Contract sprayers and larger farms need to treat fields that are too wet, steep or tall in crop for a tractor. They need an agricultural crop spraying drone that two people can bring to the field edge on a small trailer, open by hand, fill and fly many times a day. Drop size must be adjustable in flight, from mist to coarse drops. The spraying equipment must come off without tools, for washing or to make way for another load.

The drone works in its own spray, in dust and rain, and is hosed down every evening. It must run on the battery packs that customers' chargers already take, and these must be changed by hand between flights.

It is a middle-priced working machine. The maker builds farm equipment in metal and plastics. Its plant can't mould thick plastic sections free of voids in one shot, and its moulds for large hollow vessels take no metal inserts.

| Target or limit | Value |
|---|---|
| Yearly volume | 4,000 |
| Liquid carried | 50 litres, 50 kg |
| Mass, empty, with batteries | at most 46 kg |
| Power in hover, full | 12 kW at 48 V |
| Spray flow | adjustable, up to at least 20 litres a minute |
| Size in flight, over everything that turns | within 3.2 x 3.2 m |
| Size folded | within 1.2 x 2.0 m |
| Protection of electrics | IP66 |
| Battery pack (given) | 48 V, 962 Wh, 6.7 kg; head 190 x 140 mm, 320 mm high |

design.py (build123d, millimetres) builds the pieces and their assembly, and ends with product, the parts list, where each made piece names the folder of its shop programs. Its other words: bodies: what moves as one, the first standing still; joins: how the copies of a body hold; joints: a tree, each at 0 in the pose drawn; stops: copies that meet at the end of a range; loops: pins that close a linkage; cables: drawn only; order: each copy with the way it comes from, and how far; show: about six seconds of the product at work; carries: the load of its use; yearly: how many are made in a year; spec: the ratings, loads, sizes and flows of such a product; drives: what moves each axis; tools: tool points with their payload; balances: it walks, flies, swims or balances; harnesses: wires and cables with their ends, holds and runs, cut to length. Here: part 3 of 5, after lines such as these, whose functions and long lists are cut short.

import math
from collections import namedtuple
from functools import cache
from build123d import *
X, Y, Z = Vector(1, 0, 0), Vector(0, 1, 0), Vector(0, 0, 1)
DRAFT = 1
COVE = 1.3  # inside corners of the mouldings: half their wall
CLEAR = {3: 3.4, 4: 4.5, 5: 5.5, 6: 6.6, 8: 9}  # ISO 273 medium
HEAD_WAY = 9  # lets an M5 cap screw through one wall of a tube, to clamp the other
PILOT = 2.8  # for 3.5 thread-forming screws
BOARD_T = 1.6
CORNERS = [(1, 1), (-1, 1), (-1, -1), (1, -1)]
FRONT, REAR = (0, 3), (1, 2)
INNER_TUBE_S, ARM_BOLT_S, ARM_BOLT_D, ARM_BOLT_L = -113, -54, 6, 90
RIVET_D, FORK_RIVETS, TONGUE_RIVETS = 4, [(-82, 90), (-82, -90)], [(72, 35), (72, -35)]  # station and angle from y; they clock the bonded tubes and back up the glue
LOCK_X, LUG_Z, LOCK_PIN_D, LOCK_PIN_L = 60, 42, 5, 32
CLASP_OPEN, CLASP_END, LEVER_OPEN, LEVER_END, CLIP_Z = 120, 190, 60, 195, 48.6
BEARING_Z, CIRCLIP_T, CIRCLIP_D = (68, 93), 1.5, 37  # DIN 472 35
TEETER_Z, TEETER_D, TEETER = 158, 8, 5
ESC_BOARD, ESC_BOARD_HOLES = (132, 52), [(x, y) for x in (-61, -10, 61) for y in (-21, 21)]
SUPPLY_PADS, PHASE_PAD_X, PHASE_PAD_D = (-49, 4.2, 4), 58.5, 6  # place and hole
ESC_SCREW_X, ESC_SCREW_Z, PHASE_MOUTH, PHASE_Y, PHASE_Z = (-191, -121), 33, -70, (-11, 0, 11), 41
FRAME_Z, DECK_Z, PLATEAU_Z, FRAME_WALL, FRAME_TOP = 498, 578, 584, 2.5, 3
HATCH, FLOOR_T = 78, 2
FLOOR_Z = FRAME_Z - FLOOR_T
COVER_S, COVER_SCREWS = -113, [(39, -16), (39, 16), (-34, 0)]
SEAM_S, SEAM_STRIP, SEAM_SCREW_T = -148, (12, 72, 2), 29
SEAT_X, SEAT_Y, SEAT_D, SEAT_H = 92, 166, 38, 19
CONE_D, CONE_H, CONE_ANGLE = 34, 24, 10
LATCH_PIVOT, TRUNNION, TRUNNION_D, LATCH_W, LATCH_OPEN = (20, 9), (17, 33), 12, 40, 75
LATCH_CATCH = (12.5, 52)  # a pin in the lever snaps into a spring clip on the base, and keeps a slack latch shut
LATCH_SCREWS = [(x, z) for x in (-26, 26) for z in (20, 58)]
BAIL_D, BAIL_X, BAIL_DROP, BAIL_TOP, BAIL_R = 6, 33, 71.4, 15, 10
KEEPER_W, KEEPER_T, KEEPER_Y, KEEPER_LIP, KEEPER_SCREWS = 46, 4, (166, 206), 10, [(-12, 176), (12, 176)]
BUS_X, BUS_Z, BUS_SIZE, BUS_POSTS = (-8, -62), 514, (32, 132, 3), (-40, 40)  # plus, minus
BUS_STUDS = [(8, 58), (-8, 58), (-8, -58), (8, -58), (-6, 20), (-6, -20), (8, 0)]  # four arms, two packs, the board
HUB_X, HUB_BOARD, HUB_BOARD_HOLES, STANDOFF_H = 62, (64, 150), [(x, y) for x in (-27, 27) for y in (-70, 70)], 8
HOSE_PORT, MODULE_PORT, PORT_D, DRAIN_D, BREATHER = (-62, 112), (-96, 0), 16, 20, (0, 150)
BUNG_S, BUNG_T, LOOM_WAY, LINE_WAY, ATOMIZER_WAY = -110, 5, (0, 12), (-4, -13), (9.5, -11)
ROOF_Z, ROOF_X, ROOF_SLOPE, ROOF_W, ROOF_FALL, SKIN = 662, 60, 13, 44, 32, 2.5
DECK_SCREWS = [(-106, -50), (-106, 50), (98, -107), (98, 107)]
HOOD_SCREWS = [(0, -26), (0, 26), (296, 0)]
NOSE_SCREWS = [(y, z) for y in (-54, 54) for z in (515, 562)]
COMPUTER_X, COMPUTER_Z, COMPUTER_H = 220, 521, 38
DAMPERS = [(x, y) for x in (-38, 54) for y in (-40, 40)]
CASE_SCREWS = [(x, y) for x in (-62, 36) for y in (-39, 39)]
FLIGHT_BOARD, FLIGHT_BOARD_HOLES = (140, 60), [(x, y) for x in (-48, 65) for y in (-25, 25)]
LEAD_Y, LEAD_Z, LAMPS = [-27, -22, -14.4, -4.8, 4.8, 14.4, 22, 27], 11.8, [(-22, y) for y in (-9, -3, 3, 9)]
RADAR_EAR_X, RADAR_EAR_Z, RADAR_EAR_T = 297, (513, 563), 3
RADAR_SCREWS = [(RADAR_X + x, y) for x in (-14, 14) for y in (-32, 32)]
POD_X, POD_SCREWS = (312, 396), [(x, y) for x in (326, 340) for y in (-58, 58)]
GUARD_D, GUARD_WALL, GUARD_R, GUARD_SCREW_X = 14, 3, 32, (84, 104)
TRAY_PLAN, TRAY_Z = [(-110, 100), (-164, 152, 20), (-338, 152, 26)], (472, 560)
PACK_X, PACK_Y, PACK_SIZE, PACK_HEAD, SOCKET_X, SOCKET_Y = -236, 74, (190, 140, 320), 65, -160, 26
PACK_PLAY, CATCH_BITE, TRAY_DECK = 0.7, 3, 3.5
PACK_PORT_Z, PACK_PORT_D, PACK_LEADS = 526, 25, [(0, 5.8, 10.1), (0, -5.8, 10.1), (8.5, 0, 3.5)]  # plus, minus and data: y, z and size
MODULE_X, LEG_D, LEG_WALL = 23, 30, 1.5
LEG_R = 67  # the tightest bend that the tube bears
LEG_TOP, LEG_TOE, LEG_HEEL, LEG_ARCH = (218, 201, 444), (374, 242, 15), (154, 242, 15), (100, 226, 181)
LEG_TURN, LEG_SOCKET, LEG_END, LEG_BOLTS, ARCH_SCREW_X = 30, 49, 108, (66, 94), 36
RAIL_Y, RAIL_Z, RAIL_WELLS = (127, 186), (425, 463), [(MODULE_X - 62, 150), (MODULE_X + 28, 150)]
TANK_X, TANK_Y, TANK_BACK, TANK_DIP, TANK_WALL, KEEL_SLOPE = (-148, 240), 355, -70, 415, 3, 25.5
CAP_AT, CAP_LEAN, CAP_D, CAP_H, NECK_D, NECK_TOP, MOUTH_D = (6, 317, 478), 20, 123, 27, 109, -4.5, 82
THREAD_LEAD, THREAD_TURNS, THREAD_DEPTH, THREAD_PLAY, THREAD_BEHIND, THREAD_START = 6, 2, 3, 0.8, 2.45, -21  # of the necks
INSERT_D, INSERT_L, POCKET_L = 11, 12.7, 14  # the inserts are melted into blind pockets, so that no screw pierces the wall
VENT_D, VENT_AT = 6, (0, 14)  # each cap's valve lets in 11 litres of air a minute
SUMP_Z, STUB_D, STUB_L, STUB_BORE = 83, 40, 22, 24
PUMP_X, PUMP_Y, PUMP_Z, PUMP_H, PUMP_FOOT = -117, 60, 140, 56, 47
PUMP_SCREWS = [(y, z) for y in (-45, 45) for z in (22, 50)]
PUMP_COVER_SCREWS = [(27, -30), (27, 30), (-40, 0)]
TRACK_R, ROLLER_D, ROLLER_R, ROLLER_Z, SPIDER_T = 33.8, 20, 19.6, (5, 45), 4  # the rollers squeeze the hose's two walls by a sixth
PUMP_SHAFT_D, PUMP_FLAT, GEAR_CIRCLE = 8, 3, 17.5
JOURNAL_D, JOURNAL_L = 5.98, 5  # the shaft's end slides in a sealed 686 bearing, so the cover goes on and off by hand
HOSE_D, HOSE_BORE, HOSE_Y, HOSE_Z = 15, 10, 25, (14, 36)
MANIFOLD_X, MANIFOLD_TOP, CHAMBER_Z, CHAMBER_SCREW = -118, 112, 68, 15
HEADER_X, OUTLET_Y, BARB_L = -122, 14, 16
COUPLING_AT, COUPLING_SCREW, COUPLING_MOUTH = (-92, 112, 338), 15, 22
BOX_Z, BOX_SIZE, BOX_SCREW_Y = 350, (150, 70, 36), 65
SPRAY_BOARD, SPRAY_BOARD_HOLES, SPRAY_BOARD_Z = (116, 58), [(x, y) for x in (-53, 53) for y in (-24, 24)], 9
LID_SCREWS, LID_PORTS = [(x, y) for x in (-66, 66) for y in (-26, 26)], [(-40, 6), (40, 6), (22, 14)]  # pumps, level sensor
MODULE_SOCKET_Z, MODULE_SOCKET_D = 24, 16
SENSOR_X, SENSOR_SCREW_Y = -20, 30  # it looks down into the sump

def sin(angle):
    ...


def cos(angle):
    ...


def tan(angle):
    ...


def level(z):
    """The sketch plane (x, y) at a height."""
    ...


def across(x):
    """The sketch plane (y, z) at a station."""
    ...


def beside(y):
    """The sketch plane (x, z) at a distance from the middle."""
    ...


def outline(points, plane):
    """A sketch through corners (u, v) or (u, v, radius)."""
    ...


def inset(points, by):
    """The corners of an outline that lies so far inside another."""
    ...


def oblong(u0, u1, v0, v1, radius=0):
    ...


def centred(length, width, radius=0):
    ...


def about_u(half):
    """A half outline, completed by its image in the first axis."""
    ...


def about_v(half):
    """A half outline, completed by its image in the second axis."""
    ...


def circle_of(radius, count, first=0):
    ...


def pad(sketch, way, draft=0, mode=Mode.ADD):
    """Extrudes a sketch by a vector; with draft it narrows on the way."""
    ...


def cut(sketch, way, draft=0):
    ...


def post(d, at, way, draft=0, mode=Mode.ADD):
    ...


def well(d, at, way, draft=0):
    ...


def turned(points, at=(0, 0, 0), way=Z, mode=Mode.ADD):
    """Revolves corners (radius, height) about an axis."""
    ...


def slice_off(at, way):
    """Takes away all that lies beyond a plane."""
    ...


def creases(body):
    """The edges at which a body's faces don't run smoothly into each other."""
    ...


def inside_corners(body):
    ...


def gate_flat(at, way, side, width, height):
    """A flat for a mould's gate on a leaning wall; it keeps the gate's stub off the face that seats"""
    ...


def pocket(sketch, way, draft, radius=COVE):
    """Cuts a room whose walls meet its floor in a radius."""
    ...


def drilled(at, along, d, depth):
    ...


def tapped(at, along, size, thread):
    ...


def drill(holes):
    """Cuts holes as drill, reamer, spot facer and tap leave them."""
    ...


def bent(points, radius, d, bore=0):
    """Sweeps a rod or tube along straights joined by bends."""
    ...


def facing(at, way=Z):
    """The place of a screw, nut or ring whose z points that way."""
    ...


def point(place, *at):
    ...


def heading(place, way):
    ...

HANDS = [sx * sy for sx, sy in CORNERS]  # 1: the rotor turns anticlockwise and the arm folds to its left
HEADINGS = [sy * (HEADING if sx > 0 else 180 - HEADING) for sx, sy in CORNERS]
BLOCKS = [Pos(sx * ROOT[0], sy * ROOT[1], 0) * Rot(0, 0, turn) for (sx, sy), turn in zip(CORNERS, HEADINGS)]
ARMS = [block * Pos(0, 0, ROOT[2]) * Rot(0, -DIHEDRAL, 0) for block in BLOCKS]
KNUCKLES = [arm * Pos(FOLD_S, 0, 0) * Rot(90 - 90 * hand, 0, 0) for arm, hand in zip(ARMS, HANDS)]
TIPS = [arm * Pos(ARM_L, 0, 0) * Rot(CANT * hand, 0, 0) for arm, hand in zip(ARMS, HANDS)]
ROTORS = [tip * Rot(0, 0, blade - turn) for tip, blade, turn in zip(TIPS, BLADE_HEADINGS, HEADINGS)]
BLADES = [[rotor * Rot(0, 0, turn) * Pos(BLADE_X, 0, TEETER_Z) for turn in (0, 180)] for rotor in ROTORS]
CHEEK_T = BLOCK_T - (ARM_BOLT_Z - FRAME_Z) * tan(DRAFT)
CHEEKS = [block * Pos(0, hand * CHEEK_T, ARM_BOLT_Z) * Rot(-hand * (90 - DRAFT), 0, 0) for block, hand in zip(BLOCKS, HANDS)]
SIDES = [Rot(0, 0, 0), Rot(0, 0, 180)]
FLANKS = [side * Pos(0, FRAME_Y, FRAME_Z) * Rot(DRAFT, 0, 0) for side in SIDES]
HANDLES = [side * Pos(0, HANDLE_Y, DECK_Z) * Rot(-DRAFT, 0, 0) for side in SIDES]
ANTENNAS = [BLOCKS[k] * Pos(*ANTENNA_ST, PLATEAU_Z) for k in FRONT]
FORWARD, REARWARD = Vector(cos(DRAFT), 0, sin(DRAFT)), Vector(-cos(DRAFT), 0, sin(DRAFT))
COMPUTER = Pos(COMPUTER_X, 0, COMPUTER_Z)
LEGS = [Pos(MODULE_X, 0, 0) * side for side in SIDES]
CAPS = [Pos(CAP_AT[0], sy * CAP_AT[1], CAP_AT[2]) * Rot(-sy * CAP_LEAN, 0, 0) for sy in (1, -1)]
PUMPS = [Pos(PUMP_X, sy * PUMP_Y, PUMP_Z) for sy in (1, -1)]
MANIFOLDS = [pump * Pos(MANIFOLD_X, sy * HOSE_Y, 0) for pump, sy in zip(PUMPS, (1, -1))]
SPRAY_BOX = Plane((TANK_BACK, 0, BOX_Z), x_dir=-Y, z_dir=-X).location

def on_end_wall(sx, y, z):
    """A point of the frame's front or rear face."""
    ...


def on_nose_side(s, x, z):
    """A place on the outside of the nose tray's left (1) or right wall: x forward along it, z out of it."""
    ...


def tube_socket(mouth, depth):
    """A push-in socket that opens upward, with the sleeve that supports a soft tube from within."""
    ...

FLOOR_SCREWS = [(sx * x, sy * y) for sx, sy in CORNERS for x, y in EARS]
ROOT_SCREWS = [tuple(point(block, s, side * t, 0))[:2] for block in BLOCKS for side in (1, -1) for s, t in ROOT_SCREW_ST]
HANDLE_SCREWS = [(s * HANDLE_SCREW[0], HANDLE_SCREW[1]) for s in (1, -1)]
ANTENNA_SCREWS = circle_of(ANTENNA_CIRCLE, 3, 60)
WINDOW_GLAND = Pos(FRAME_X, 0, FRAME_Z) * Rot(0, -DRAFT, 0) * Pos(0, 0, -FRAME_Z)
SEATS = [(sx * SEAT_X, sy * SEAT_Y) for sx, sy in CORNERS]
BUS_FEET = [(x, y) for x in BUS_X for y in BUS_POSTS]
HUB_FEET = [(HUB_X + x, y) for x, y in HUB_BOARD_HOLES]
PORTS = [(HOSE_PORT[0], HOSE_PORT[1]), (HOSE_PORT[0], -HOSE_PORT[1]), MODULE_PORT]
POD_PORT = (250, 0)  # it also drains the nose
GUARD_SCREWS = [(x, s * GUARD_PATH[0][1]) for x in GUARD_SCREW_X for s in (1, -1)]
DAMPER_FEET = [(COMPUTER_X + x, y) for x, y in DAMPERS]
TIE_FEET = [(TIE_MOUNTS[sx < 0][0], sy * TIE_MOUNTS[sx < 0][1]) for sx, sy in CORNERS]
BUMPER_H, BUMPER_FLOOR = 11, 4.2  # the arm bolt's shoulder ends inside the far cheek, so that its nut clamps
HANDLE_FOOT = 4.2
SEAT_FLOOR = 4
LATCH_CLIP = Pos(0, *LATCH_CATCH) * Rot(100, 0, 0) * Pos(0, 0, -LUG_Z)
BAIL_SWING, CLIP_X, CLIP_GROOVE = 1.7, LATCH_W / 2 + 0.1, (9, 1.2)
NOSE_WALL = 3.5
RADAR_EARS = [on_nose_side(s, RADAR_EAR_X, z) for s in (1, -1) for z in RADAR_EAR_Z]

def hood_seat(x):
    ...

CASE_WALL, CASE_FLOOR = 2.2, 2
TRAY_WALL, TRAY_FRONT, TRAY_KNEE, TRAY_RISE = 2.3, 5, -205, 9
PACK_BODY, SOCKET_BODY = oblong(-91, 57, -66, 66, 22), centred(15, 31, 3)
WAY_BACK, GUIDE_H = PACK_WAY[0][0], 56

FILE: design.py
def make_battery():
    """z = 0 is the shoulder that rests on the tray; the contacts lie under the head's nose, on its centre line."""
    length, width, height = PACK_SIZE
    with BuildPart() as pack:
        pad(outline(about_u([(-length / 2, width / 2, 22), (62, width / 2, 20), (length / 2, 44, 10)]), level(0)), Z * PACK_HEAD)
        chamfer(pack.edges().group_by(Axis.Z)[-1], 7)
        pad(outline(PACK_BODY, level(0)), -Z * (height - PACK_HEAD))
        chamfer(pack.edges().group_by(Axis.Z)[0], 5)
        for x in (-44, 10):  # wells on both sides of the carrying bar
            cut(outline(oblong(x - 17, x + 17, -48, 48, 10), level(PACK_HEAD)), -Z * 30, 5)
        cut(outline(oblong(-40, 40, PACK_HEAD - 30, PACK_HEAD - 12, 6), across(-40)), X * 50)
        for y in range(-36, 37, 12):
            cut(outline(oblong(y - 3, y + 3, -235, -100, 2), across(-92)), X * 3)
        well(16, (56, 0, PACK_HEAD), -Z * 1)
        for width, depth in ((2 * SOCKET_Y + 12, 7), (43, 24)):
            cut(Pos(SOCKET_X - PACK_X, 0) * outline(centred(21, width, 5), level(0)), Z * depth)
        # the catch is a spring arm, which a thumb presses in from above the tray
        back, barb_x, barb_z = PACK_BODY[0][0], WAY_BACK - CATCH_BITE, -TRAY_DECK - 0.3
        cut(outline(oblong(-100, back + 11, -62, 30), beside(-17)), Y * 34)
        pad(outline([(back, -63), (back + 3, -63), (back + 3, 22), (back, 22), (back, barb_z), (barb_x, barb_z), (barb_x, barb_z - 2), (back, -20)], beside(-15)), Y * 30)
    return pack.part


def make_battery_socket():
    with BuildPart() as socket:
        pad(outline(centred(20, 2 * SOCKET_Y + 10, 5), level(0)), Z * 3)
        pad(outline(centred(20, 42, 5), level(0)), Z * 24)
        chamfer(socket.edges().group_by(Axis.Z)[-1], 2)
        pad(outline(SOCKET_BODY, level(0)), Z * (PACK_PORT_Z - 13 - TRAY_Z[1]))
        for v in (1, -1):
            well(4, (0, v * SOCKET_Y, 0), Z * 3)
    return socket.part


def make_pack_gland():
    """Seals tray and frame round a socket's leads. It is slit to each hole"""
    with BuildPart() as gland:
        r = PACK_PORT_D / 2 + 0.3
        turned([(0, -1.5), (r + 1.7, -1.5), (r + 1.7, 0), (r, 0), (r, 8), (r - 0.8, 9), (0, 9)], way=X)
        for y, z, d in PACK_LEADS:
            well(d, (-1.5, y, z), X * 10.5)
    return gland.part


# Spray module

LEG_WAY = Vector(-cos(LEG_TURN), -sin(LEG_TURN), 0)
KEEL_DOWN = Vector(0, sin(KEEL_SLOPE), -cos(KEEL_SLOPE))
NUT_FLANGE = 1


def leg_end(distance, sx=1):
    """A point on the straight end of the left leg frame, so far past its top corner."""
    at = Vector(LEG_TOP) + LEG_WAY * distance
    return Vector(sx * at.X, at.Y, at.Z)


LEG_HALF = [tuple(leg_end(LEG_END)), LEG_TOP, LEG_TOE, LEG_HEEL, LEG_ARCH]
LEG_PATH = [*LEG_HALF, *((-x, y, z) for x, y, z in LEG_HALF[::-1])]
LEG_BOLT_SPOTS = [leg_end(distance, sx) for sx in (1, -1) for distance in LEG_BOLTS]
ARCH_SPOTS = [Vector(s * ARCH_SCREW_X, *LEG_ARCH[1:]) for s in (1, -1)]
# The arch screws clamp the upper wall only, so their heads sit inside the tube, behind access holes
LEG_HOLES = [*(drilled(at + Z * LEG_D / 2, -Z, 7, 4) for at in LEG_BOLT_SPOTS),
             *(drilled(at + KEEL_DOWN * s * LEG_D / 2, -KEEL_DOWN * s, d, 5) for at in ARCH_SPOTS for s, d in ((1, HEAD_WAY + 1), (-1, 6.2)))]


def make_leg_frame():
    with BuildPart() as leg:
        bent(LEG_PATH, LEG_R, LEG_D, LEG_D - 2 * LEG_WALL)
        drill(LEG_HOLES)
    return leg.part


RAIL_TOP, WELL_FLOOR = 3, TANK_DIP + 3
RAIL_HOLES = [tapped((x, y, RAIL_Z[1]), -Z, 5, 9.5) for x, y in KEEPER_SCREWS]


def rail_plan():
    mouth, beside_leg = leg_end(LEG_SOCKET), Z.cross(LEG_WAY) * 21
    inner, outer = mouth + beside_leg, mouth - beside_leg
    half = [(inner.X - (inner.Y - RAIL_Y[0]) / tan(LEG_TURN), RAIL_Y[0], 20), (inner.X, inner.Y, 4), (outer.X, outer.Y, 4), (outer.X - (outer.Y - RAIL_Y[1]) / tan(LEG_TURN), RAIL_Y[1], 14)]
    return [(MODULE_X + x, y, r) for x, y, r in about_v(half)]


def rail_notches():
    """Where the leg passes each end wall, and its way out."""
    for s in (1, -1):
        mouth = Plane(leg_end(LEG_SOCKET + 5, s) + X * MODULE_X, x_dir=Z, z_dir=(-s * LEG_WAY.X, -LEG_WAY.Y, 0))
        yield outline([(-22, -17), (LEG_D / 2, -15.3, 14.5), (LEG_D / 2, 15.3, 14.5), (-22, 17)], mouth), mouth.z_dir


@cache
def rail_casting():
    z0, z1 = RAIL_Z
    with BuildPart() as rail:
        pad(outline(rail_plan(), level(z0)), Z * (z1 - z0), DRAFT)
        for s in (1, -1):
            post(CONE_D, (s * SEAT_X, SEAT_Y, z1), Z * CONE_H, CONE_ANGLE)
        for x in (-18, 0, 18):  # ribs carry the keeper, and guide the bail up behind its lip
            pad(outline(oblong(x - 2.2, x + 2.2, RAIL_Y[1] - 2, 194.6), level(z0)), Z * (z1 - z0), 0.6)
        with BuildPart(mode=Mode.SUBTRACT):
            pad(outline(inset(rail_plan(), 2.2), level(z0)), Z * (z1 - z0 - RAIL_TOP), 1.6)
            for x in (-62, 30, 122):
                cut(outline(oblong(x - 1.8, x + 1.8, 110, 200), level(z1)), -Z * 30, 1.6)
            for x, y in KEEPER_SCREWS:
                well(12, (x, y, z1), -Z * 7.5, 5)
        for s in (1, -1):
            well(CONE_D - 5, (s * SEAT_X, SEAT_Y, z1 - RAIL_TOP), Z * CONE_H, CONE_ANGLE)
        for notch, way in rail_notches():
            cut(notch, way * 6)
        for x, y in RAIL_WELLS:
            post(21, (x, y, z1), -Z * (z1 - TANK_DIP), 2)
            well(16, (x, y, z1), -Z * (z1 - WELL_FLOOR), 2)
            well(7, (x, y, WELL_FLOOR), -Z * 3, 4)
        for at in LEG_BOLT_SPOTS:
            well(5.9, (MODULE_X + at.X, at.Y, z1), -Z * RAIL_TOP, 4)
    return rail.part


def make_left_rail():
    with BuildPart() as rail:
        add(rail_casting())
        drill(RAIL_HOLES)
    return rail.part


def make_right_rail():
    with BuildPart() as rail:
        add(make_left_rail())
        mirror(about=Plane.XZ, mode=Mode.REPLACE)
    return rail.part


KEEL_Z = LEG_ARCH[2] + LEG_D / 2 / cos(KEEL_SLOPE) - LEG_ARCH[1] * tan(KEEL_SLOPE)  # the keel lies on the legs' arches


def keel(y, radius):
    return y, KEEL_Z + y * tan(KEEL_SLOPE), radius


TANK_SECTION = about_v([(30, SUMP_Z - 33, 26), (42, 88, 8), (106, 104, 20), keel(116, 8), keel(TANK_Y, 26), (TANK_Y, 378, 30), (272, 440, 30), (238, 440, 24), (203, TANK_DIP, 10)])
TANK_SIDE = [(TANK_X[0], 30), (-12, 30), (70, 92, 40), (TANK_X[1], 168, 30), (TANK_X[1], 388, 40), (196, 456), (-104, 456), (TANK_X[0], 388, 40)]
TANK_BAY = [(-170, -196), (TANK_BACK, -140, 14), (TANK_BACK, 140, 14), (-170, 196)]
TANK_PANEL = about_v([(58, 196, 30), (104, 270, 60), (104, 366, 30)])
INSERTS = [*((point(leg, *(at - KEEL_DOWN * LEG_D / 2)), heading(leg, KEEL_DOWN)) for leg in LEGS for at in ARCH_SPOTS),
           *((Vector(x, s * y, TANK_DIP), Z) for s in (1, -1) for x, y in RAIL_WELLS),
           *((point(pump, TANK_BACK - PUMP_X, y, z), -X) for pump in PUMPS for y, z in PUMP_SCREWS),
           *((Vector(TANK_BACK, s * BOX_SCREW_Y, BOX_Z), -X) for s in (1, -1)),
           *((Vector(TANK_BACK, s * (COUPLING_AT[1] + v * COUPLING_SCREW), COUPLING_AT[2]), -X) for s, v in CORNERS),
           *((Vector(SENSOR_X, s * SENSOR_SCREW_Y, TANK_DIP), Z) for s in (1, -1))]
TANK_HOLES = [drilled((TANK_BACK - STUB_L, 0, SUMP_Z), X, STUB_BORE, TANK_WALL + 3),
              *(drilled(point(cap, 0, 0, NECK_TOP), heading(cap, -Z), MOUTH_D, TANK_WALL + 3) for cap in CAPS)]


def neck_thread(root, depth, z, place=Location()):
    """A moulded thread that stands out from a radius."""
    section = [(root + depth * u, z + v) for u, v in about_u([(-0.25, 2.3), (1, 0.7)])]
    with BuildLine(mode=Mode.PRIVATE) as path:
        Helix(THREAD_LEAD, THREAD_LEAD, root, (0, 0, z))
    for turn in range(THREAD_TURNS):
        lifted = place * Pos(0, 0, turn * THREAD_LEAD)
        sweep(lifted * outline(section, beside(0)), lifted * path.wire(), is_frenet=True)


@cache
def tank_body(wall):
    """The tank's outside, or with its wall the room inside."""
    with BuildPart(mode=Mode.PRIVATE) as body:
        pad(outline(inset(TANK_SECTION, wall), across(TANK_X[0] - 20)), X * 440)
        with BuildPart(mode=Mode.INTERSECT) as ends:
            pad(outline(inset(TANK_SIDE, wall), beside(-400)), Y * 800)
            cut(outline(inset(TANK_BAY, -wall), level(0)), Z * 500)
            fillet([e for e in ends.edges() if 152 < abs(e.center().Y) < 300 and e.center().X < -90 and e.bounding_box().size.Z > 1], 30 - wall)
        fillet(creases(body), 17 - wall)
        with BuildPart(mode=Mode.SUBTRACT):  # the sunken panel that stiffens the front
            pad(outline(inset(TANK_PANEL, -wall * tan(15)), across(TANK_X[1] + 2 - wall)), -X * 12, 60)
        for cap in CAPS:
            neck = [(-20, -105), (52, -105), (52, -36, 8), (NECK_D / 2, -27, 8), (NECK_D / 2, NECK_TOP, 4 + wall / 2), (-20, NECK_TOP)]
            turned([(max(r, 0), z, f) for r, z, f in inset(neck, wall)], cap.position, heading(cap, Z))
        turned([(0, -10), (STUB_D / 2 - wall, -10), (STUB_D / 2 - wall, STUB_L - wall, 3.5 - wall / 2), (0, STUB_L - wall)], (TANK_BACK, 0, SUMP_Z), -X)
        fillet(creases(body), 3.6 if wall else 1)
        for at, way in INSERTS:
            r, depth = INSERT_D / 2 + wall, POCKET_L + wall
            turned([(0, -1), (r + 0.2 * wall, -1), (r, depth, 2 + wall), (0, depth)], at, -way, Mode.SUBTRACT)
        if not wall:
            for cap in CAPS:
                neck_thread(NECK_D / 2, THREAD_DEPTH, THREAD_START, cap)
    return body.part


def make_tank():
    with BuildPart() as tank:
        add(tank_body(0))
        add(tank_body(TANK_WALL), mode=Mode.SUBTRACT)
        drill(TANK_HOLES)
    return tank.part


CAP_BORE_R = NECK_D / 2 + THREAD_DEPTH + THREAD_PLAY


CAP_HOLES = [drilled((0, 2, 1.2), -Y, 2.5, 5)]


@cache
def cap_moulding():
    r = CAP_BORE_R
    with BuildPart() as cap:
        turned([(0, -3), (23, -3), (26, 0), (CAP_D / 2 - 0.5, 0, 3), (CAP_D / 2, -CAP_H), (r + 0.3, -CAP_H), (r, -SKIN), (27, -SKIN), (24, -3 - SKIN), (0, -3 - SKIN)])
        pad(outline(centred(9, 3.2, 1), level(-3)), Z * 7.5, 2)  # the eye for its tether
        post(12, (*VENT_AT, -3), Z * 2, 10)
        well(VENT_D, (*VENT_AT, -1), -Z * (2 + SKIN), 0.6)
        for turn in range(0, 360, 20):
            pad(outline(about_u([(r + 1, 5.5), (CAP_D / 2 + 1.6, 4)]), level(-CAP_H).rotated((0, 0, turn))), Z * (CAP_H - 6), 1.5)
        neck_thread(r, -THREAD_DEPTH, THREAD_START - THREAD_BEHIND)
    return cap.part


def make_filler_cap():
    with BuildPart() as cap:
        add(cap_moulding())
        drill(CAP_HOLES)
    return cap.part


def make_cap_gasket():
    return ring(MOUTH_D + 10, 2 * CAP_BORE_R + 0.1, 2.4)


def make_strainer():
    r = MOUTH_D / 2 - 0.5
    with BuildPart() as strainer:
        turned([(0, -55), (32, -55), (r, 0), (r + 4.5, 0), (r + 4.5, 1.5), (r - 1, 1.5), (31.3, -54.2), (0, -54.2)])
    return strainer.part


def barb(at, way, length=BARB_L):
    """A hose tail for the 10 mm bore."""
    r = HOSE_BORE / 2
    turned([(0, 0), (r, 0), (r, length - 6.2), (r + 0.9, length - 6), (r - 0.2, length), (0, length)], at, way)


OUTLET_FACE, SPIGOT_L = TANK_BACK - STUB_L - 2, 14.2
SPIGOT_BORE, SPIGOT_FLOOR = STUB_D - 6, OUTLET_FACE - SPIGOT_L
CUFF_X, CUFF_L, CUFF_D = TANK_BACK - 5, 33, 47
HEADER_Y = 26


def make_sump_outlet():
    r, collar = STUB_D / 2, OUTLET_FACE - SPIGOT_L
    with BuildPart() as outlet:
        turned([(0, OUTLET_FACE), (r - 0.5, OUTLET_FACE), (r + 0.6, OUTLET_FACE - 2), (r, OUTLET_FACE - 3), (r, collar), (r + 1.5, collar - 0.3), (r + 1.5, collar - 3),
                (9.5, collar - 3.5), (9.5, HEADER_X - 7.8), (0, HEADER_X - 8.5)], way=X)
        turned([(0, -HEADER_Y), (5, -HEADER_Y), (7.4, 2 - HEADER_Y), (7.4, HEADER_Y - 2), (5, HEADER_Y), (0, HEADER_Y)], (HEADER_X, 0, 0), Y)
        for s in (1, -1):
            barb((HEADER_X, s * HEADER_Y, 0), Y * s)
            barb((HEADER_X - 3, s * OUTLET_Y, 0), -X, BARB_L + 8)
        well(SPIGOT_BORE, (OUTLET_FACE, 0, 0), X * (SPIGOT_FLOOR - OUTLET_FACE), DRAFT)
        well(14, (OUTLET_FACE, 0, 0), X * (HEADER_X - OUTLET_FACE - 5), DRAFT)
        for s in (1, -1):
            well(7.6, (HEADER_X, s * (HEADER_Y + BARB_L), 0), -Y * s * (HEADER_Y + BARB_L - 4), 0.5)
            well(7.6, (HEADER_X - 11 - BARB_L, s * OUTLET_Y, 0), X * (11 + BARB_L), 0.9)
    return outlet.part


def make_cuff_clip():
    with BuildPart() as clip:
        turned(oblong(CUFF_D / 2 - 0.5, CUFF_D / 2 + 0.2, 0, 9))
        post(8, (-10, CUFF_D / 2 + 3.8, 4.5), X * 20)
    return clip.part


def make_outlet_strainer():
    with BuildPart() as strainer:
        turned([(10, 0), (STUB_D / 2 - 0.5, 0), (STUB_D / 2 - 0.5, 2), (11, 2), (10, 30), (9, 30)])
    return strainer.part


PUMP_PLAN = about_u([(-46, 39, 4), (37.5, 37, 36)])
PUMP_ROOF = 4
GEAR_SCREWS = circle_of(GEAR_CIRCLE, 4, 45)

PUMP_SLOT = about_v([(9, 0), (8.3, HOSE_Z[1] + 9, 8)])  # open to the cover, so that the hoses are laid in with their grommets
PUMP_HOLES = [drilled((PUMP_FOOT, y, z), -X, 6.6, 5) for y, z in PUMP_SCREWS]


@cache
def pump_moulding():
    track = about_u([(-42.7, TRACK_R, 3), (TRACK_R, TRACK_R, TRACK_R - 0.2)])
    depth = PUMP_H - PUMP_ROOF
    with BuildPart() as head:
        pad(outline(PUMP_PLAN, level(0)), Z * PUMP_H, 0.6)
        with BuildPart():  # the foot that is screwed to the tank
            pad(outline(oblong(PUMP_FOOT - 4.3, PUMP_FOOT + 3, -58, 58), level(0)), Z * PUMP_H, 0.6)
            for y in (-16, 16):
                pad(outline(oblong(31, PUMP_FOOT, y - 1.8, y + 1.8), level(0)), Z * PUMP_H, 0.6)
            slice_off((PUMP_FOOT, 0, 0), X)
        fillet(inside_corners(head), COVE)
        for x, y in PUMP_COVER_SCREWS[:2]:
            post(8.6, (x, y, 0), Z * 16.5, DRAFT)
        cut(outline(track, level(0)), Z * depth, 0.55)
        post(8.6, (*PUMP_COVER_SCREWS[2], depth), -Z * depth, 0.6)
        fillet([e for e in inside_corners(head) if e.center().Z > depth / 3], COVE)
        for s in (1, -1):
            cut(Pos(0, s * HOSE_Y) * outline(PUMP_SLOT, across(-47)), X * 7.3)
        for x, y in PUMP_COVER_SCREWS:
            well(PILOT, (x, y, 0), Z * 14, 0.5)
        well(5, (*PUMP_COVER_SCREWS[2], PUMP_H), -Z * (PUMP_H - 16.5), 0.8)
        well(22.1, (0, 0, depth), Z * PUMP_ROOF)
        for x, y in GEAR_SCREWS:
            well(CLEAR[4], (x, y, depth), Z * PUMP_ROOF)
    return head.part


def make_pump_head():
    with BuildPart() as head:
        add(pump_moulding())
        drill(PUMP_HOLES)
    return head.part


THRUST_RING_D, THRUST_RING_BORE, THRUST_RING_H = 18, 14, 0.5  # the rotor runs on it, with its rollers over both hoses
PUMP_COVER_GATE = ((PUMP_PLAN[0][0], 15, 0), -X, -Z, 4, 1.8)


def make_pump_cover():
    with BuildPart() as cover:
        pad(outline(PUMP_PLAN, level(0)), -Z * 3, 5)
        gate_flat(*PUMP_COVER_GATE)
        post(20, (0, 0, -3), -Z * 6, 3)
        post(THRUST_RING_D, (0, 0, 0), Z * THRUST_RING_H, 5)
        well(THRUST_RING_BORE, (0, 0, THRUST_RING_H), -Z * THRUST_RING_H, 5)
        well(12.92, (0, 0, 0), -Z * JOURNAL_L)  # seat of a 686 bearing
        well(11, (0, 0, -JOURNAL_L), -Z * 1.5)
        for x, y in PUMP_COVER_SCREWS:
            post(9, (x, y, 0), -Z * 3, 5)
            well(3.8, (x, y, 0), -Z * 3)
    return cover.part


ROLLERS = circle_of(ROLLER_R, 3, 60)


def make_pump_spider():
    with BuildPart() as spider:
        pad(outline([(x, y, 6) for x, y in circle_of(ROLLER_R + 12, 3, 60)], level(0)), Z * SPIDER_T)
        for x, y in ROLLERS:
            well(4.95, (x, y, 0), Z * SPIDER_T)
        with BuildPart(mode=Mode.SUBTRACT):
            post(PUMP_SHAFT_D + 0.04, (0, 0, 0), Z * SPIDER_T)
            slice_off((PUMP_FLAT + 0.02, 0, 0), X)
    return spider.part


ROLLER_L, ROLLER_BORE, ROLLER_LEAD = ROLLER_Z[1] - ROLLER_Z[0] - 0.6, 9.5, 0.8
ROLLER_SEAT_D, ROLLER_SEAT_L = 10.93, 5  # a sealed 685 bearing in each end


def make_pump_roller():
    with BuildPart() as roller:
        post(ROLLER_D, (0, 0, 0), Z * ROLLER_L)
        chamfer(roller.edges().filter_by(GeomType.CIRCLE), ROLLER_LEAD)
        well(ROLLER_BORE, (0, 0, 0), Z * ROLLER_L)
        for z, way in ((0, Z), (ROLLER_L, -Z)):
            well(ROLLER_SEAT_D, (0, 0, z), way * ROLLER_SEAT_L)
    return roller.part


def make_pump_motor():
    with BuildPart() as motor:
        turned([(4.05, -2), (11, -2), (11, 0), (23, 0), (23, 24), (21, 25), (21, 56), (24, 57), (24, 72, 2), (12, 73), (11, 90, 2), (0, 90), (0, 14), (4.05, 14)], (0, 0, PUMP_H))
        for x, y in circle_of(21, 4, 45):  # the tie screws' ribs
            post(7, (x, y, PUMP_H + 24), Z * 48)
        for x, y in GEAR_SCREWS:
            well(4, (x, y, PUMP_H), Z * 8)
    return motor.part


def make_pump_shaft():
    with BuildPart() as shaft:
        post(PUMP_SHAFT_D, (0, 0, 0.5), Z * (PUMP_H + 13.5))
        cut(outline(oblong(PUMP_FLAT, 5, -5, 5), level(0)), Z * (ROLLER_Z[1] + SPIDER_T))
        post(JOURNAL_D, (0, 0, -JOURNAL_L), Z * (JOURNAL_L + 0.5))
        chamfer(shaft.edges().sort_by(Axis.Z)[0], 0.5)
    return shaft.part


def make_hose_grommet():
    """Fills one slot of the pump head, with a ribbed collar for each of the two hoses. Its lip lies behind the wall, and the cover shuts it in."""
    with BuildPart() as grommet:
        pad(outline(inset(PUMP_SLOT, -0.3), across(-0.3)), X * 5.4)
        pad(outline(oblong(-6, 6, HOSE_Z[1] + 6, HOSE_Z[1] + 12), across(3.6)), X * 1.5)
        for z in HOSE_Z:
            turned([(0, 0), (10.7, 0), (10.7, 2), (9.5, 3), (10.7, 4), (9.5, 5), (10.7, 6), (10.7, 9), (0, 9)], (0, 0, z), -X)
            well(HOSE_D, (-9, 0, z), X * 15)
    return grommet.part


CHAMBER_FACE = -13
CHAMBER_SCREWS = [(sy * CHAMBER_SCREW, CHAMBER_Z + sz * CHAMBER_SCREW) for sy, sz in CORNERS]
PLUG_D, MANIFOLD_FOOT = 10, -10
MANIFOLD_HOLES = [tapped((0, 0, MANIFOLD_FOOT), Z, PLUG_D, 2 * PLUG_D + 3)]


@cache
def manifold_moulding():
    """Gathers the two pump hoses; its chamber damps the pulses."""
    with BuildPart() as manifold:
        turned([(0, MANIFOLD_FOOT), (7.5, MANIFOLD_FOOT), (7, CHAMBER_Z + 24), (5, CHAMBER_Z + 26), (0, CHAMBER_Z + 26)])
        barb((0, 0, CHAMBER_Z + 26), Z, MANIFOLD_TOP - CHAMBER_Z - 26)
        for way in (X * CHAMBER_FACE, X * 9):
            post(37, (0, 0, CHAMBER_Z), way, DRAFT)
        for y, z in CHAMBER_SCREWS:
            post(8, (0, y, z), X * CHAMBER_FACE, DRAFT)
        for z in HOSE_Z:
            barb((4, 0, z), X, BARB_L + 4)
        well(31, (CHAMBER_FACE, 0, CHAMBER_Z), X * (6 - CHAMBER_FACE), DRAFT)
        well(8.4, (0, 0, MANIFOLD_FOOT), Z * (CHAMBER_Z - 10 - MANIFOLD_FOOT), 0.5)
        well(7.6, (0, 0, MANIFOLD_TOP), -Z * (MANIFOLD_TOP - CHAMBER_Z - 10), 0.5)
        for z in HOSE_Z:
            well(7.4, (BARB_L + 8, 0, z), -X * (BARB_L + 8), 0.5)
        for y, z in CHAMBER_SCREWS:
            well(PILOT, (CHAMBER_FACE, y, z), X * 11.3, 0.5)
    return manifold.part


def make_manifold():
    with BuildPart() as manifold:
        add(manifold_moulding())
        drill(MANIFOLD_HOLES)
    return manifold.part


CHAMBER_GATE = ((CHAMBER_SCREW + 4.5, CHAMBER_SCREW, 0), X, Z, 2, 1.8)


def make_chamber_cover():
    with BuildPart() as cover:
        post(36.5, (0, 0, 0), Z * 4, 10)
        for y, z in CORNERS:
            post(9, (y * CHAMBER_SCREW, z * CHAMBER_SCREW, 0), Z * 3, 3)
            well(7, (y * CHAMBER_SCREW, z * CHAMBER_SCREW, 4), -Z * 1)
            well(3.8, (y * CHAMBER_SCREW, z * CHAMBER_SCREW, 0), Z * 3)
        gate_flat(*CHAMBER_GATE)
        well(28, (0, 0, 0), Z * 1.5, 30)
    return cover.part


def make_diaphragm():
    with BuildPart() as diaphragm:
        with BuildSketch():
            Circle(18)
            with GridLocations(2 * CHAMBER_SCREW, 2 * CHAMBER_SCREW, 2, 2):
                Circle(4.5)
                Circle(1.9, mode=Mode.SUBTRACT)
        extrude(amount=1)
    return diaphragm.part


def make_drain_plug():
    with BuildPart() as plug:
        pad(outline(circle_of(10, 8), level(0)), Z * 8)
        post(PLUG_D, (0, 0, 0), -Z * 2 * PLUG_D)
    return plug.part


def pump_hose(upper, s):
    """One hose runs from the sump outlet round the pump's track to the manifold. It stays round where the rollers press it flat"""
    z, near, far, turn = PUMP_Z + HOSE_Z[upper], PUMP_Y - HOSE_Y, PUMP_Y + HOSE_Y, PUMP_X + HOSE_Y
    suction = [(HEADER_X - 12, OUTLET_Y, SUMP_Z), (-232, OUTLET_Y, SUMP_Z), (-262, 24, 130), (-236, near, z)] if upper else [(HEADER_X, HEADER_Y + 1, SUMP_Z), (HEADER_X, 76, SUMP_Z), (-208, 62, SUMP_Z + 6), (-212, near, z)]
    with BuildPart() as hose:
        bent([(x, s * y, h) for x, y, h in [*suction, (turn, near, z), (turn, far, z), (PUMP_X + MANIFOLD_X + 8, far, z)]], HOSE_Y - 0.1, HOSE_D, HOSE_BORE)
    return hose.part


def delivery_hose(s):
    x, y, z = PUMP_X + MANIFOLD_X, PUMP_Y + HOSE_Y, PUMP_Z + MANIFOLD_TOP
    with BuildPart() as hose:
        bent([(x, s * y, z - 16), (x, s * y, z + 26), (COUPLING_AT[0], s * COUPLING_AT[1], z + 30), (COUPLING_AT[0], s * COUPLING_AT[1], COUPLING_AT[2] - 13)], HOSE_Y, HOSE_D, HOSE_BORE)
    return hose.part


def make_hose_coupling():
    """Its socket takes 10 mm tube to ISO 14743. It has no valve, so that the pump never works against a shut line"""
    foot = TANK_BACK - COUPLING_AT[0]
    with BuildPart() as coupling:
        turned([(0, -12), (9, -12), (9, 8), (10, 8), (10, 18), (8, 19), (8, COUPLING_MOUTH), (0, COUPLING_MOUTH)])
        barb((0, 0, -12), -Z)
        pad(outline(oblong(5, foot, -4, 4), level(-7)), Z * 14)
        pad(outline(centred(42, 14, 6), across(foot)), -X * 4)
        well(7.5, (0, 0, -30), Z * 30)
        tube_socket((0, 0, COUPLING_MOUTH), COUPLING_MOUTH)
        for s in (1, -1):
            cut(Pos(0, s * COUPLING_SCREW) * outline(centred(7, CLEAR[5], 2.7), across(foot)), -X * 4)  # slots take up the tank's shrinkage
    return coupling.part


LID_GASKET_T, LID_GAP, DIAPHRAGM_GAP = 2, 1.6, 0.8
MODULE_SOCKET = Pos(0, BOX_SIZE[1] / 2 - (BOX_SIZE[2] - MODULE_SOCKET_Z) * tan(DRAFT), MODULE_SOCKET_Z) * Rot(-90 - DRAFT, 0, 0)
BOX_HOLES = [drilled(MODULE_SOCKET.position, heading(MODULE_SOCKET, -Z), MODULE_SOCKET_D + 0.5, 4)]


@cache
def box_moulding():
    length, width, depth = BOX_SIZE
    with BuildPart() as box:
        pad(outline(centred(length, width, 8), level(depth)), -Z * depth, DRAFT)
        pocket(outline(centred(length - 5, width - 5, 5.5), level(depth)), -Z * (depth - SKIN), DRAFT)
        for x, y in LID_SCREWS:
            post(7.8, (x, y, 2), Z * (depth + LID_GAP - 2), 0.6)
            well(PILOT + 0.1, (x, y, depth + LID_GAP), -Z * 16, 0.5)
            well(4.4, (x, y, 0), Z * (depth - 17), 0.6)
        for x, y in SPRAY_BOARD_HOLES:
            post(7, (x, y, 2), Z * (SPRAY_BOARD_Z - 2), DRAFT)
            well(2.3, (x, y, SPRAY_BOARD_Z), -Z * (SPRAY_BOARD_Z - 2), 0.5)
        fillet([e for e in inside_corners(box) if abs(e.center().Z - SKIN) < 0.1], COVE / 2)
        for s in (1, -1):
            well(CLEAR[5] + 1, (s * BOX_SCREW_Y, 0, 0), Z * SKIN)
    return box.part


def make_spray_box():
    with BuildPart() as box:
        add(box_moulding())
        drill(BOX_HOLES)
    return box.part


def make_module_socket():
    """IEC 61076-2-111, M12 power, T-coded: four pins for 63 V and 12 A."""
    with BuildPart() as socket:
        pad(outline(circle_of(11, 6), level(0)), Z * 4)
        post(12, (0, 0, 0), Z * 14)
        post(MODULE_SOCKET_D, (0, 0, 0), -Z * 8)
        well(8.4, (0, 0, 14), -Z * 9)
    return socket.part


def make_socket_nut():
    with BuildPart() as nut:
        pad(outline(circle_of(11, 6), level(0)), Z * 2.8)
        well(MODULE_SOCKET_D, (0, 0, 0), Z * 2.8)
    return nut.part


def make_spray_lid():
    length, width, depth = BOX_SIZE
    with BuildPart() as lid:
        pad(outline(centred(length, width, 8), level(0)), Z * 2, 10)
        for x, y in LID_SCREWS:
            well(3.8, (x, y, 0), Z * 2)
        for x, y in LID_PORTS:
            well(12, (x, y, 0), Z * 2)
        for y in (-24, -16, -8):
            pad(outline(oblong(-54, 54, y - 0.7, y + 0.7), level(2)), Z * 3, 2)
    return lid.part


def make_lid_gasket():
    length, width, _ = BOX_SIZE
    with BuildPart() as gasket:
        pad(outline(centred(length, width, 8), level(0)), Z * LID_GASKET_T)
        cut(outline(centred(length - 7, width - 7, 4.5), level(0)), Z * LID_GASKET_T)
    return gasket.part


def make_level_sensor():
    with BuildPart() as sensor:
        pad(outline(centred(30, 2 * SENSOR_SCREW_Y + 16, 10), level(0)), Z * 4)
        post(42, (0, 0, 0), Z * 22, 3)
        for s in (1, -1):
            well(CLEAR[5] + 1, (0, s * SENSOR_SCREW_Y, 0), Z * 4)
    return sensor.part


# Circuit boards
# The speed controllers are potted in their cases and the other boards lacquered against spray; neither is drawn

def bare_board(size, holes, wire_holes=()):
    with BuildPart() as board:
        pad(outline(centred(*size, 3), level(0)), Z * BOARD_T)
        for x, y in holes:
            well(3.2, (x, y, 0), Z * BOARD_T)
        for x, y, d in wire_holes:
            well(d, (x, y, 0), Z * BOARD_T)
    return board.part


def make_controller_board():
    x, y, d = SUPPLY_PADS
    return bare_board(ESC_BOARD, ESC_BOARD_HOLES, [(x, y, d), (x, -y, d), *((PHASE_PAD_X, v, PHASE_PAD_D) for v in PHASE_Y)])


def make_distribution_board():
    return bare_board(HUB_BOARD, HUB_BOARD_HOLES)


def make_flight_board():
    return bare_board(FLIGHT_BOARD, FLIGHT_BOARD_HOLES)


def make_spray_board():
    return bare_board(SPRAY_BOARD, SPRAY_BOARD_HOLES)


# Standard parts

CAP_HEADS = {4: (7, 4, 3), 5: (8.5, 5, 4), 6: (10, 6, 5), 8: (13, 8, 6)}  # ISO 4762: diameter, height, key
BUTTON_HEADS = {3: (5.7, 1.65, 2), 4: (7.6, 2.2, 2.5), 5: (9.5, 2.75, 3), 6: (10.5, 3.3, 4)}  # ISO 7380
PAN_HEADS = {2.2: (4.2, 1.8, 1.3), 2.9: (5.5, 2.4, 2), 3.5: (6.6, 2.9, 2.5)}
LOCK_NUTS = {4: (7, 3.2, 5), 5: (8, 4.7, 6.2), 6: (10, 5.2, 7), 8: (13, 6.8, 9.2)}  # ISO 10511: across flats, hexagon, height


def ring(bore, d, height):
    with BuildPart() as part:
        turned(oblong(bore / 2, d / 2, 0, height))
    return part.part


@cache
def screw(heads, size, length):
    head_d, head_h, key = {"cap": CAP_HEADS, "button": BUTTON_HEADS, "pan": PAN_HEADS}[heads][size]
    with BuildPart() as part:
        r = head_d / 2
        crown = [(r, head_h - 0.4), (r - 0.4, head_h)] if heads == "cap" else [(r, 0.25 * head_h), (0.82 * r, 0.75 * head_h, r), (0.56 * r, head_h)]
        turned([(0, -length), (size / 2, -length), (size / 2, 0), (r, 0), *crown, (0, head_h)])
        cut(outline(circle_of(key / 2 / cos(30), 6), level(head_h)), -Z * 0.55 * head_h)
    return part.part


@cache
def lock_nut(size):
    flats, hexagon, height = LOCK_NUTS[size]
    with BuildPart() as part:
        pad(outline(circle_of(flats / 2 / cos(30), 6), level(0)), Z * hexagon)
        post(0.94 * flats, (0, 0, 0), Z * height)
        well(size, (0, 0, 0), Z * height)
    return part.part


def shoulder_screw(d, length, thread_d, thread_l):
    """ISO 7379."""
    with BuildPart() as part:
        turned([(0, -length - thread_l), (thread_d / 2, -length - thread_l), (thread_d / 2, -length), (d / 2 - 0.015, -length), (d / 2 - 0.015, 0), (0.8 * d, 0), (0.8 * d, 0.7 * d, 0.6), (0, 0.7 * d)])
        cut(outline(circle_of(d / 4 / cos(30), 6), level(0.7 * d)), -Z * 0.4 * d)
    return part.part


def flanged(bore, d, length, flange_d, flange_t):
    """A bush, rivet nut or press nut: the flange stands on z = 0, the shank points down."""
    with BuildPart() as part:
        turned([(bore / 2, -length), (d / 2, -length), (d / 2, 0), (flange_d / 2, 0), (flange_d / 2, flange_t), (bore / 2, flange_t)])
    return part.part


def make_rivet_nut():
    with BuildPart() as part:
        turned([(0, -17), (3.5, -17), (3.5, 0), (5, 0), (5, NUT_FLANGE), (2.5, NUT_FLANGE), (2.5, -15), (0, -15)])
    return part.part


def make_blind_rivet():
    """Swollen in its hole; the bulb behind the tube's wall is left out"""
    with BuildPart() as part:
        turned([(0, -7), (RIVET_D / 2 + 0.05, -7, 1), (RIVET_D / 2 + 0.05, 0), (RIVET_D, 0), (RIVET_D - 1, 1.2, 1.5), (1, 1.2), (1, 0), (0, 0)])
    return part.part


def make_tank_insert():
    """Its knurl, 0.4 over the pocket, and its anchoring grooves are left out"""
    with BuildPart() as part:
        turned([(2.5, -INSERT_L), (INSERT_D / 2 + 0.03, -INSERT_L, 1), (INSERT_D / 2 + 0.03, 0), (2.5, 0)])
    return part.part


def grommet(bore, hole, panel):
    with BuildPart() as part:
        turned([(bore / 2, -1.5), (hole / 2 + 1, -1.5), (hole / 2 + 1, 0), (hole / 2, 0), (hole / 2, panel), (hole / 2 + 1, panel), (hole / 2 + 1, panel + 1.5), (bore / 2, panel + 1.5)])
    return part.part


DAMPER_H = COMPUTER_Z - FRAME_Z - SKIN


def make_breather():
    with BuildPart() as part:
        turned([(0, 4), (7, 4, 1), (7, 0), (3.1, 0), (3.1, -FLOOR_T), (3.7, -FLOOR_T), (2.8, -6), (2.2, -6), (2.2, 2), (0, 2)])
    return part.part


def make_damper():
    with BuildPart() as part:
        turned([(0, -10), (2, -10), (2, 0), (7.5, 0), (6, DAMPER_H / 2, 20), (7.5, DAMPER_H), (2, DAMPER_H), (2, DAMPER_H - 9), (0, DAMPER_H - 9)])
    return part.part


def make_insulator():
    height = BUS_Z - FRAME_Z
    with BuildPart() as part:
        pad(outline(circle_of(9, 6), level(0)), Z * height)
        well(5, (0, 0, 0), Z * 7)
        well(5, (0, 0, height), -Z * 6)
    return part.part


def make_tie_mount():
    with BuildPart() as part:
        pad(outline(oblong(-9, 9, 0, 16, 2), across(-6)), X * 12)
        cut(outline(oblong(-3, 3, 10, 13), beside(-10)), Y * 20)
        turned([(0, 0), (2.45, 0), (2.45, -FLOOR_T), (2.9, -FLOOR_T), (1.5, -6), (0, -6)])
    return part.part


def make_circlip():
    with BuildPart() as part:
        turned(oblong(15.5, CIRCLIP_D / 2, 0, CIRCLIP_T))
        cut(outline(oblong(0, 20, -5, 5), level(0)), Z * CIRCLIP_T)
    return part.part


def make_e_clip():
    with BuildPart() as part:
        turned(oblong(CLIP_GROOVE[0] / 2, 9.2, 0, 1.1))
        cut(outline([(0, -3.6), (10, -5), (10, 5), (0, 3.6)], level(0)), Z * 1.1)
    return part.part


def make_o_ring():
    with BuildPart() as part:
        Torus(17.5, 1)
    return part.part


# Where each copy stands. Copies on the arms go front left, rear left, rear right, front right; pairs go left, right.

def each(places, *spots):
    return [place * spot for place in places for spot in spots]


def seat_in_tube(bore):
    """How far from a tube's axis the head of an M5 cap screw bears on its inside."""
    return math.sqrt(bore ** 2 - CAP_HEADS[5][0] ** 2) / 2


def tray_seat(y, z):
    return on_end_wall(-1, y, z) + REARWARD * (TRAY_FRONT + 0.1 - (TRAY_Z[1] - z) * (tan(DRAFT) + tan(0.6)))


HERE = [Location()]
FRONT_TIPS, REAR_TIPS = [TIPS[k] for k in FRONT], [TIPS[k] for k in REAR]
LOCKS = [knuckle * Pos(LOCK_X, 0, 0) * Rot(0, 90 - 90 * hand, 0) for knuckle, hand in zip(KNUCKLES, HANDS)]
TUBE_MOUTHS = [arm * Plane((BUNG_S, 0, 0), x_dir=Y * hand, z_dir=X * hand).location for arm, hand in zip(ARMS, HANDS)]
ROLLER_SEATS = each(PUMPS, *(Pos(x, y, ROLLER_Z[0] + 0.3 + z) for x, y in ROLLERS for z in (0, ROLLER_L - ROLLER_SEAT_L)))
HUBS = each(ROTORS, Pos(0, 0, TEETER_Z))
PIVOTS = [place for pair in BLADES for place in pair]
BAILS = each(FLANKS, Pos(0, *TRUNNION) * Rot(BAIL_SWING, 0, 0))
LID = SPRAY_BOX * Pos(0, 0, BOX_SIZE[2] + LID_GAP)
CHAMBERS = each(MANIFOLDS, Pos(CHAMBER_FACE, 0, CHAMBER_Z) * Rot(0, -90, 0))
ARM_BOLT_SEAT = CHEEK_T + BUMPER_FLOOR + 0.06
BUS_TOP, LUG_T, WASHER_T = BUS_Z + BUS_SIZE[2], 1, 1.6
AT = {
    "Tank": HERE,
    "Tank insert": [facing(at, way) for at, way in INSERTS],
    "Leg frame": LEGS,
    "Left rail": HERE,
    "Right rail": HERE,
    "Leg bolt": each(LEGS, *(Pos(at.X, at.Y, RAIL_Z[1]) for at in LEG_BOLT_SPOTS)),
    "Leg nut": each(LEGS, *(facing(at + Z * LEG_D / 2) for at in LEG_BOLT_SPOTS)),
    "Arch screw": each(LEGS, *(facing(at - KEEL_DOWN * seat_in_tube(LEG_D - 2 * LEG_WALL), KEEL_DOWN) for at in ARCH_SPOTS)),
    "Rail screw": [Pos(x, s * y, WELL_FLOOR) for s in (1, -1) for x, y in RAIL_WELLS],
    "Keeper": SIDES,
    "Keeper screw": each(SIDES, *(Pos(x, y, RAIL_Z[1] + KEEPER_T) for x, y in KEEPER_SCREWS)),
    "Neck strainer": each(CAPS, Pos(0, 0, NECK_TOP)),
    "Cap gasket": each(CAPS, Pos(0, 0, NECK_TOP - 0.4)),
    "Filler cap": CAPS,
    "Vent valve": each(CAPS, Pos(*VENT_AT, -1)),
    "Outlet strainer": [facing((OUTLET_FACE, 0, SUMP_Z), X)],
    "Sump outlet": [Pos(0, 0, SUMP_Z)],
    "Sump cuff": [facing((CUFF_X, 0, SUMP_Z), -X)],
    "Cuff clip": [Pos(CUFF_X - x, 0, SUMP_Z) * Rot(0, -90, 0) for x in (3, 23)],
    "Pump head": PUMPS,
    "Pump motor": PUMPS,
    "Pump shaft": PUMPS,
    "Pump motor screw": each(PUMPS, *(facing((x, y, PUMP_H - PUMP_ROOF), -Z) for x, y in GEAR_SCREWS)),
    "Pump spider": each(PUMPS, Pos(0, 0, ROLLER_Z[1]), Pos(0, 0, ROLLER_Z[0] - SPIDER_T)),
    "Roller pin": each(PUMPS, *(Pos(x, y, ROLLER_Z[0] - 2.5) for x, y in ROLLERS)),
    "Pump roller": each(PUMPS, *(Pos(x, y, ROLLER_Z[0] + 0.3) for x, y in ROLLERS)),
    "Roller bearing inner": ROLLER_SEATS,
    "Roller bearing outer": ROLLER_SEATS,
    "Pump bearing inner": each(PUMPS, Pos(0, 0, -JOURNAL_L)),
    "Pump bearing outer": each(PUMPS, Pos(0, 0, -JOURNAL_L)),
    "Pump cover": PUMPS,
    "Pump cover screw": each(PUMPS, *(facing((x, y, -3), -Z) for x, y in PUMP_COVER_SCREWS)),
    "Pump screw": each(PUMPS, *(facing((PUMP_FOOT - 4.32 + z * tan(0.6), y, z), -X) for y, z in PUMP_SCREWS)),
    "Hose grommet": each(PUMPS, *(Pos(PUMP_PLAN[0][0] + 0.2, s * HOSE_Y, 0) for s in (1, -1))),
    "Manifold": MANIFOLDS,
    "Diaphragm": CHAMBERS,
    "Chamber cover": each(CHAMBERS, Pos(0, 0, DIAPHRAGM_GAP)),
    "Chamber screw": each(CHAMBERS, *(Pos(u * CHAMBER_SCREW, v * CHAMBER_SCREW, DIAPHRAGM_GAP + 3) for u, v in CORNERS)),
    "Drain plug": each(MANIFOLDS, facing((0, 0, MANIFOLD_FOOT), -Z)),
    "Lower left pump hose": HERE,
    "Upper left pump hose": HERE,
    "Lower right pump hose": HERE,
    "Upper right pump hose": HERE,
    "Left delivery hose": HERE,
    "Right delivery hose": HERE,
    "Hose clamp": [place for manifold, s in zip(MANIFOLDS, (1, -1)) for place in (
        facing((HEADER_X, s * (HEADER_Y + 3), SUMP_Z), Y * s), manifold * facing((11, 0, HOSE_Z[0]), X), facing((HEADER_X - 14, s * OUTLET_Y, SUMP_Z), -X), manifold * facing((11, 0, HOSE_Z[1]), X),
        manifold * Pos(0, 0, MANIFOLD_TOP - 14), Pos(COUPLING_AT[0], s * COUPLING_AT[1], COUPLING_AT[2] - 20))],
    "Hose coupling": [Pos(COUPLING_AT[0], s * COUPLING_AT[1], COUPLING_AT[2]) for s in (1, -1)],
    "Coupling screw": [facing((TANK_BACK - 4, s * COUPLING_AT[1] + v * COUPLING_SCREW, COUPLING_AT[2]), -X) for s in (1, -1) for v in (1, -1)],
    "Spray box": [SPRAY_BOX],
    "Spray box screw": [SPRAY_BOX * Pos(s * BOX_SCREW_Y, 0, SKIN) for s in (1, -1)],
    "Module socket": [SPRAY_BOX * MODULE_SOCKET],
    "Socket nut": [SPRAY_BOX * MODULE_SOCKET * facing((0, 0, -SKIN), -Z)],
    "Spray board": [SPRAY_BOX * Pos(0, 0, SPRAY_BOARD_Z)],
    "Spray board screw": [SPRAY_BOX * Pos(x, y, SPRAY_BOARD_Z + BOARD_T) for x, y in SPRAY_BOARD_HOLES],
    "Lid gasket": [SPRAY_BOX * Pos(0, 0, BOX_SIZE[2])],
    "Spray lid": [LID],
    "Lid screw": [LID * Pos(x, y, 2) for x, y in LID_SCREWS],
    "Lid grommet": [LID * Pos(x, y, 0) for x, y in LID_PORTS],
    "Level sensor": [Pos(SENSOR_X, 0, TANK_DIP)],
    "Sensor screw": [Pos(SENSOR_X, s * SENSOR_SCREW_Y, TANK_DIP + 4) for s in (1, -1)],

    "Centre frame": HERE,
    "Floor plate": HERE,
    "Floor screw": [facing((x, y, FLOOR_Z), -Z) for x, y in FLOOR_SCREWS],
    "Root screw": [facing((x, y, FLOOR_Z), -Z) for x, y in ROOT_SCREWS],
    "Seat nut": [Pos(x, y, FRAME_Z) for x, y in SEATS],
    "Module seat": [Pos(x, y, FLOOR_Z) for x, y in SEATS],
    "Seat screw": [facing((x, y, FLOOR_Z - SEAT_FLOOR), -Z) for x, y in SEATS],
    "Floor nut": [Pos(x, y, FRAME_Z) for x, y in GUARD_SCREWS + POD_SCREWS],
    "Floor grommet": [Pos(*POD_PORT, FLOOR_Z)],
    "Line grommet": [Pos(x, y, FLOOR_Z) for x, y in PORTS[:2]],
    "Module grommet": [Pos(*MODULE_PORT, FLOOR_Z)],
    "Breather": [facing((*BREATHER, FLOOR_Z), -Z)],
    "Window gland": [WINDOW_GLAND],
    "Hatch plug": [Pos(0, 0, DECK_Z)],
    "Tie mount": [Pos(x, y, FRAME_Z) * Rot(0, 0, turn if x > 0 else math.copysign(110, y)) for (x, y), turn in zip(TIE_FEET, HEADINGS)],
    "Insulator": [Pos(x, y, FRAME_Z) for x, y in BUS_FEET],
    "Insulator screw": [*(facing((x, y, FLOOR_Z), -Z) for x, y in BUS_FEET), *(Pos(x, y, BUS_TOP) for x, y in BUS_FEET)],
    "Bus bar": [Pos(x, 0, BUS_Z) for x in BUS_X],
    "Terminal nut": [facing((bar + x, y, BUS_Z), -Z) for bar in BUS_X for x, y in BUS_STUDS],
    "Terminal screw": [Pos(bar + x, y, BUS_TOP + LUG_T) for bar in BUS_X for x, y in BUS_STUDS],
    "Standoff": [*(Pos(x, y, FLOOR_Z) for x, y in HUB_FEET), *(COMPUTER * Pos(x, y, 0) for x, y in FLIGHT_BOARD_HOLES)],
    "Distribution board": [Pos(HUB_X, 0, FLOOR_Z + STANDOFF_H)],
    "Board screw": [*(Pos(x, y, FLOOR_Z + STANDOFF_H + BOARD_T) for x, y in HUB_FEET), *(COMPUTER * Pos(x, y, STANDOFF_H + BOARD_T) for x, y in FLIGHT_BOARD_HOLES)],
    "Flank cover": each(CHEEKS, Pos(COVER_S, 0, 0)),
    "Cover screw": each(CHEEKS, *(Pos(COVER_S + u, v, 4.5) for u, v in COVER_SCREWS)),
    "Seam strip": each(BLOCKS, Pos(SEAM_S, 0, DECK_Z)),
    "Seam screw": each(BLOCKS, *(Pos(SEAM_S, s * SEAM_SCREW_T, DECK_Z + SEAM_STRIP[2]) for s in (1, -1))),
    "Corner bumper": each(CHEEKS, Pos(ARM_BOLT_S, 0, 0)),
    "Handle": HANDLES,
    "Handle screw": each(HANDLES, *(Pos(x, y, HANDLE_FOOT) for x, y in HANDLE_SCREWS)),
    "Latch base": FLANKS,
    "Latch screw": each(FLANKS, *(facing((x, 4, z), Y) for x, z in LATCH_SCREWS)),
    "Latch pin": each(FLANKS, facing((-LATCH_W / 2, *LATCH_PIVOT), X)),
    "Latch lever": FLANKS,
    "Latch catch pin": each(FLANKS, facing((-LATCH_W / 2, *LATCH_CATCH), X)),
    "Latch clip": each(FLANKS, LATCH_CLIP),
    "Latch clip screw": each(FLANKS, LATCH_CLIP * facing((0, 0, CLIP_Z - 0.4), -Z)),
    "Trunnion": BAILS,
    "Trunnion clip": each(BAILS, *(Pos(s * (CLIP_X + 0.05), 0, 0) * Rot(0, 90 * s, 0) * Rot(0, 0, -90) for s in (1, -1))),
    "Bail": BAILS,
    "Bail nut": each(BAILS, *(Pos(s * BAIL_X, 0, TRUNNION_D / 2) for s in (1, -1))),
    "RTK antenna": ANTENNAS,
    "Antenna screw": each(ANTENNAS, *(Pos(x, y, 6) for x, y in ANTENNA_SCREWS)),
    "Radio antenna": [on_nose_side(s, 225, 544) * Pos(0, 0, -SKIN) * Rot(180, 0, 0) for s in (1, -1)],
    "Nose tray": HERE,
    "Nose screw": [facing(on_end_wall(1, y, z) + FORWARD * NOSE_WALL, FORWARD) for y, z in NOSE_SCREWS],
    "Damper": [Pos(x, y, FRAME_Z + SKIN) for x, y in DAMPER_FEET],
    "Damper nut": [facing((x, y, FLOOR_Z), -Z) for x, y in DAMPER_FEET],
    "Damper screw": [COMPUTER * Pos(x, y, CASE_FLOOR) for x, y in DAMPERS],
    "Computer floor": [COMPUTER],
    "Flight board": [COMPUTER * Pos(0, 0, STANDOFF_H)],
    "Computer case": [COMPUTER],
    "Lead gland": [COMPUTER],
    "Light pipe": [COMPUTER * Pos(x, y, COMPUTER_H + 1) for x, y in LAMPS],
    "Case screw": [COMPUTER * facing((x, y, 0), -Z) for x, y in CASE_SCREWS],
    "Obstacle radar": HERE,
    "Radar screw": [facing((x, y, FLOOR_Z), -Z) for x, y in RADAR_SCREWS],
    "Radar side screw": each(RADAR_EARS, Pos(0, 0, RADAR_EAR_T)),
    "Radar side nut": each(RADAR_EARS, facing((0, 0, -SKIN), -Z)),
    "Sensor pod": HERE,
    "Pod screw": [facing((x, y, FLOOR_Z - 4), -Z) for x, y in POD_SCREWS],
    "Nose guard": HERE,
    "Nose guard screw": [facing((x, y, FLOOR_Z - GUARD_D), -Z) for x, y in GUARD_SCREWS],
    "Deck cover": HERE,

    "Deck screw": [Pos(x, y, DECK_Z + 3) for x, y in DECK_SCREWS],
    "Hood": HERE,
    "Hood screw": [Pos(x, y, hood_seat(x)) for x, y in HOOD_SCREWS],
    "Battery tray": HERE,
